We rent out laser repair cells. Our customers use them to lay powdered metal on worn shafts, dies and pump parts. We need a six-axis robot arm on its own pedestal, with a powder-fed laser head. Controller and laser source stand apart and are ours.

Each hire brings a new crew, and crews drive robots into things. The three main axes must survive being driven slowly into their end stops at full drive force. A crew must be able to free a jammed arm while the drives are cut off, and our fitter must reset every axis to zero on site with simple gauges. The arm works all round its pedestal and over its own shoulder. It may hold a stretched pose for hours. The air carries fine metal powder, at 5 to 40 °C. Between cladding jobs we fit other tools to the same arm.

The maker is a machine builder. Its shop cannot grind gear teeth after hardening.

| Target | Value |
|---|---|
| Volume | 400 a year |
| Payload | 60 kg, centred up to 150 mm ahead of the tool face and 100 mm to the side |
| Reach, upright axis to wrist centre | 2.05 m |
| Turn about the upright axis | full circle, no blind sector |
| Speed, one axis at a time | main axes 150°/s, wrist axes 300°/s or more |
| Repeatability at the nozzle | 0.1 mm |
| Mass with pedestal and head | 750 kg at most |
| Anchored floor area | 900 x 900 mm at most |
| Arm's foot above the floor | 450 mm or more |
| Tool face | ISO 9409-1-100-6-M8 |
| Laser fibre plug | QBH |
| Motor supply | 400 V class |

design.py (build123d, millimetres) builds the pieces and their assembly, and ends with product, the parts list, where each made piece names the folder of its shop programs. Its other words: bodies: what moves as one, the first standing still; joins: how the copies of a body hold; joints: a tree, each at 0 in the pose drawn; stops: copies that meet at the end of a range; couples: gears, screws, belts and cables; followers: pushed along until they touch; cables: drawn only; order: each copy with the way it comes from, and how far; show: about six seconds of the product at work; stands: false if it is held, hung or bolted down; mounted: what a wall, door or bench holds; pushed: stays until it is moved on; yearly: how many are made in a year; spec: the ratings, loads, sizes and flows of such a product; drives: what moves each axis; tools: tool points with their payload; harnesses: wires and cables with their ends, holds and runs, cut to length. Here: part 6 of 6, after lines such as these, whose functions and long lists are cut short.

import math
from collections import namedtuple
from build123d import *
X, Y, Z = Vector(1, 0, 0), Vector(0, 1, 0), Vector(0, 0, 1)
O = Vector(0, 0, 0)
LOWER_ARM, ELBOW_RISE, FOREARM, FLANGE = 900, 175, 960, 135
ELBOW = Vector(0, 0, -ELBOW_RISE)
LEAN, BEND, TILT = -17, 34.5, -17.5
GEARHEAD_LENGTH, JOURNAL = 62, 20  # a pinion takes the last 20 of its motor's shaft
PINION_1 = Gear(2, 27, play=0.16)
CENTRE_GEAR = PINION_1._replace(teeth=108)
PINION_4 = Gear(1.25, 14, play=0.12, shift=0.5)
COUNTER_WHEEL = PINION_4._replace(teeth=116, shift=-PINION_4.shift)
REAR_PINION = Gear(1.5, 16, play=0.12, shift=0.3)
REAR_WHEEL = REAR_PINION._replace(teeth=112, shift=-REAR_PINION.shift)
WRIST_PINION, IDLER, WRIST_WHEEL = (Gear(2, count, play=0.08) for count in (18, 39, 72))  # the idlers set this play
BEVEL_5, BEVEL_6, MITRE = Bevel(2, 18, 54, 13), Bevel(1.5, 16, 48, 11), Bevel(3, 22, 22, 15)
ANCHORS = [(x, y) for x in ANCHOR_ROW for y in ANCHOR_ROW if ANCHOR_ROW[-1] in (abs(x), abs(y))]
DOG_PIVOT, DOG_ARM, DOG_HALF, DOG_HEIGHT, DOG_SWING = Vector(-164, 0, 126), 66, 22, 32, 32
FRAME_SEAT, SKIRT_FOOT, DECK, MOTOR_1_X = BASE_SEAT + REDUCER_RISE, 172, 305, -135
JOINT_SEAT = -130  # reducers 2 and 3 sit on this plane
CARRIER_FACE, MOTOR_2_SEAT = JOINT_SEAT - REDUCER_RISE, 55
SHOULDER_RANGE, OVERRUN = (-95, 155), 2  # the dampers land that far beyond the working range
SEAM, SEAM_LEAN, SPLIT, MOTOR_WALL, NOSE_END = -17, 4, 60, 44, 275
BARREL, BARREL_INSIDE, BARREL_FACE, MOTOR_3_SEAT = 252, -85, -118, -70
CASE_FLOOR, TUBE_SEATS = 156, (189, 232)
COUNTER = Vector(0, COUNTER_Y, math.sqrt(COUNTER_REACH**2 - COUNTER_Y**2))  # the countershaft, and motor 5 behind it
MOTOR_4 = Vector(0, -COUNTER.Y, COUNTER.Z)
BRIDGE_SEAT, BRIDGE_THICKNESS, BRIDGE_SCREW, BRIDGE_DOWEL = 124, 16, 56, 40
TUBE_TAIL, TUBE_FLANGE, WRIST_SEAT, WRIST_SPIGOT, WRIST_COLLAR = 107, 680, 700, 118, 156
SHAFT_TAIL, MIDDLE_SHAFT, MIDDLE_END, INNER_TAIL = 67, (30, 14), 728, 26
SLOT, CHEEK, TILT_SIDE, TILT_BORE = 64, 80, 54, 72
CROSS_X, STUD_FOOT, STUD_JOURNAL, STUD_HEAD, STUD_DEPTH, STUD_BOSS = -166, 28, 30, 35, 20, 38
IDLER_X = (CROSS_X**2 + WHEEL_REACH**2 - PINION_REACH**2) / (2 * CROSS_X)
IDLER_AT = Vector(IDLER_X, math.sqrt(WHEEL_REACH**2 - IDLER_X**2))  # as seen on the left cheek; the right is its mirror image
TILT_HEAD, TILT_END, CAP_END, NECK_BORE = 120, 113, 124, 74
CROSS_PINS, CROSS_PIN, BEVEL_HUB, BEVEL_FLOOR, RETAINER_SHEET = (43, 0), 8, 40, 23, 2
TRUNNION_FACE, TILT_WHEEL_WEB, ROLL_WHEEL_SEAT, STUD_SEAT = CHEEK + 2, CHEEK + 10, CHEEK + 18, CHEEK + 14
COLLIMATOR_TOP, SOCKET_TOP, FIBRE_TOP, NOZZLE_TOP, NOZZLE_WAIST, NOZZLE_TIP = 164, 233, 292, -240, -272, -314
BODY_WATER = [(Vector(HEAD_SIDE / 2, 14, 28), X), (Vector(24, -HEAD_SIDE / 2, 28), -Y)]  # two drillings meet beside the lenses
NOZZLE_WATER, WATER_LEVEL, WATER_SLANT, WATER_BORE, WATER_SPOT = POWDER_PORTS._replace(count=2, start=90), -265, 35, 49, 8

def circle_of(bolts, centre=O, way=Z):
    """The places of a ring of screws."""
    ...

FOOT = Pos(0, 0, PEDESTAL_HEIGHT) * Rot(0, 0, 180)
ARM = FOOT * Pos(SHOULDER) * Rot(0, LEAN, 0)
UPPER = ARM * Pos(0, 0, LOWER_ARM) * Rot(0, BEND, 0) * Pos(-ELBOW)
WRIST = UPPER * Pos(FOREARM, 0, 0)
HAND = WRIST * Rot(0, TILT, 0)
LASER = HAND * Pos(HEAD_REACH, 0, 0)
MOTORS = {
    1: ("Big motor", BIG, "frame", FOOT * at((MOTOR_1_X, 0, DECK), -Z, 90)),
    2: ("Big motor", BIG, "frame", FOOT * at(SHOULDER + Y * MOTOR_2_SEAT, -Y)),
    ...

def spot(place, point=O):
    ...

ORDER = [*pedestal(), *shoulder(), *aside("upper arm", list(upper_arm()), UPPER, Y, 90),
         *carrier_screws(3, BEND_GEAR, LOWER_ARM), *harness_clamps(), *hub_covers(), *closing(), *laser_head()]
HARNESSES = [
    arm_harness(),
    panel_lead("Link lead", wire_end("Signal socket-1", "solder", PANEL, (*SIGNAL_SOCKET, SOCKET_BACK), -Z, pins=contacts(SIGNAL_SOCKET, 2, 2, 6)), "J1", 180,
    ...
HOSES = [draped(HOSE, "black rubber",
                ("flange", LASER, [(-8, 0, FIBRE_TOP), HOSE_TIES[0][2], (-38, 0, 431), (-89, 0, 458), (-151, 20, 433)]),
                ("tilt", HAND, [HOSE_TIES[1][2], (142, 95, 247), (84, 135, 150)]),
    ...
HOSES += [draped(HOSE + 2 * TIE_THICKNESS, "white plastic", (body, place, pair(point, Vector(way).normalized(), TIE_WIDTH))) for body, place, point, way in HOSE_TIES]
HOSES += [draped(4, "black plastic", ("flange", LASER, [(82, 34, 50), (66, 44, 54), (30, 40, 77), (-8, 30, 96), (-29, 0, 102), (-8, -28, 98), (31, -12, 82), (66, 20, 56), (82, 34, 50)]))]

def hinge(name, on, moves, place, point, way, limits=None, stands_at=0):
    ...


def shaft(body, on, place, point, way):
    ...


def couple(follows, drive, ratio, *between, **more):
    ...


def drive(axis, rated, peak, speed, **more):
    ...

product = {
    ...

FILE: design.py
    "joints": [
        hinge("axis 1", "base", "frame", FOOT, Z * FRAME_SEAT, Z, (-180, 180)),  # the stop dog lands on its buffer two degrees beyond
        hinge("axis 2", "frame", "lower arm", ARM, Y * JOINT_SEAT, Y, SHOULDER_RANGE, LEAN),
        hinge("axis 3", "lower arm", "elbow", UPPER, ELBOW + Y * JOINT_SEAT, Y, (-180, 75), BEND),  # the dampers lie 1.5 degrees beyond
        hinge("axis 4", "elbow", "forearm", UPPER, X * TUBE_SEATS[1], X, (-400, 400)),
        hinge("axis 5", "forearm", "tilt", WRIST, O, Y, (-125, 120), TILT),
        hinge("axis 6", "tilt", "flange", HAND, X * TILT_END, X, (-400, 400)),
        hinge("stop dog", "base", "stop dog", FOOT, DOG_PIVOT + Z * DOG_HEIGHT / 2, Z, (-DOG_SWING, DOG_SWING)),
        shaft("centre gear", "frame", FOOT, Z * FRAME_SEAT, Z),
        shaft("rotor 1", "frame", FOOT, (MOTOR_1_X, 0, DECK), Z),
        shaft("rotor 2", "frame", ARM, Y * MOTOR_2_SEAT, Y),
        shaft("rotor 3", "elbow", UPPER, ELBOW + Y * MOTOR_3_SEAT, Y),
        shaft("countershaft", "elbow", UPPER, COUNTER + X * BRIDGE_SEAT, X),
        shaft("rotor 4", "elbow", UPPER, MOTOR_4 + X * MOTOR_WALL, X),
        # The wrist's axes are coupled. A shaft that two axes turn is listed on a shaft of the earlier train, so that the angles add
        shaft("idler 5", "forearm", WRIST, (IDLER_X, TILT_WHEEL_WEB, -IDLER_AT.Y), Y),
        shaft("cross shaft 5", "forearm", WRIST, (CROSS_X, SLOT, 0), Y),
        shaft("middle shaft", "forearm", UPPER, X * WRIST_SEAT, X),
        shaft("rotor 5", "countershaft", UPPER, COUNTER + X * MOTOR_WALL, X),  # its motor on the elbow carries it
        shaft("mitre shaft", "tilt", WRIST, -Y * CHEEK, Y),
        shaft("idler 6", "idler 5", WRIST, (IDLER_X, -TILT_WHEEL_WEB, -IDLER_AT.Y), Y),  # a stud of its own in the fork carries it
        shaft("cross shaft 6", "cross shaft 5", WRIST, (CROSS_X, BEVEL_FLOOR, 0), Y),  # its main bearing is in the fork
        shaft("inner shaft", "middle shaft", UPPER, X * MIDDLE_END, X),
        shaft("rotor 6", "elbow", UPPER, X * (MOTOR_WALL - GEARHEAD_LENGTH), X),
    ],
    "stops": [{"joint": "stop dog", "at": side * DOG_SWING, "between": ["Stop dog-1", f"Stop buffer-{k}"]} for k, side in ((1, -1), (2, 1))],
    "followers": [{"joint": "stop dog", "between": ["Stop dog-1", "Stop pin-1"], "pushed": True}],
    "couples": [
        couple("centre gear", "axis 1", -35, "Reducer 1 input-1", "Reducer 1 carrier-1", unit=True),
        couple("rotor 1", "centre gear", -CENTRE_GEAR.teeth / PINION_1.teeth, "Pinion 1-1", "Centre gear-1"),
        couple("rotor 2", "axis 2", 171, "Reducer 2 input-1", "Reducer 2 carrier-1", unit=True),
        couple("rotor 3", "axis 3", -156, "Reducer 3 input-1", "Reducer 3 carrier-1", unit=True),
        couple("countershaft", "axis 4", -REAR_WHEEL.teeth / REAR_PINION.teeth, "Countershaft-1", "Wheel 4-1"),
        couple("rotor 4", "countershaft", -COUNTER_WHEEL.teeth / PINION_4.teeth, "Pinion 4-1", "Counter wheel-1"),
        couple("idler 5", "axis 5", -WRIST_WHEEL.teeth / IDLER.teeth, "Idler-1", "Tilt wheel-1"),
        couple("cross shaft 5", "idler 5", -IDLER.teeth / WRIST_PINION.teeth, "Cross shaft 5-1", "Idler-1"),
        couple("middle shaft", "cross shaft 5", BEVEL_5.wheel / BEVEL_5.pinion, "Bevel pinion 5-1", "Bevel wheel 5-1"),
        couple("rotor 5", "middle shaft", -REAR_WHEEL.teeth / REAR_PINION.teeth, "Pinion 5-1", "Wheel 5-1"),
        couple("mitre shaft", "axis 6", 1, "Mitre shaft-1", "Mitre hub-1"),
        couple("idler 6", "mitre shaft", -WRIST_WHEEL.teeth / IDLER.teeth, "Idler-2", "Roll wheel-1"),
        couple("cross shaft 6", "idler 6", -IDLER.teeth / WRIST_PINION.teeth, "Cross shaft 6-1", "Idler-2"),
        couple("inner shaft", "cross shaft 6", BEVEL_6.wheel / BEVEL_6.pinion, "Bevel pinion 6-1", "Bevel wheel 6-1"),
        couple("rotor 6", "inner shaft", 5, "Gearhead sun-1", "Gearhead carrier-1", unit=True),
    ],
    # Motor 6 turns with axis 4 as well as with axis 5
    "drives": [drive(1, 1900, 4900, 175), drive(2, 3600, 7000, 175), drive(3, 1600, 3000, 175),
               drive(4, 210, 600, 360), drive(5, 290, 600, 360, **{"with": "axis 4"}), drive(6, 110, 220, 500, **{"with": "axis 5"})],
    "tools": [{"on": "Tool flange-1", "at": spot(HAND, X * FLANGE), "payload_kg": 60}],
    "harnesses": HARNESSES,
    "cables": HOSES,
    "order": ORDER,
    "show": [
        {"move": {"axis 1": 30, "axis 2": 42, "axis 3": -8, "axis 5": -34}, "seconds": 1.4},
        {"move": {"axis 2": 54, "axis 3": -24, "axis 5": -30}, "seconds": 0.9, "steady": True},
        {"move": {"axis 1": 16}, "seconds": 0.7, "steady": True},
        {"move": {"axis 1": -55, "axis 2": 24, "axis 3": -30, "axis 4": 50, "axis 5": 65, "axis 6": -45}, "seconds": 1.6},
        {"move": {"axis 1": -30, "axis 2": 30, "axis 3": -10, "axis 4": -35, "axis 5": -60, "axis 6": 35}, "seconds": 1.4},
        {"move": {f"axis {axis}": 0 for axis in MOTORS}, "seconds": 1.3},
    ],
    "stands": False,
    "mounted": ["Floor plate-1", *[f"Anchor-{k + 1}" for k in range(len(ANCHORS))]],
    "spec": {"grams": 661000, "volts": 400, "mates": [["Tool flange-1", "PCD 100"]],  # the water passes the head body and the nozzle
             "flows": [{"of": "water", "bar": 4, "bore": 2, "in": spot(LASER, start), "out": spot(LASER, end)}
                       for start, end in ([port + way * 3 for port, way in BODY_WATER], circle_of(NOZZLE_WATER, Z * (NOZZLE_TOP + 8)))]},
}
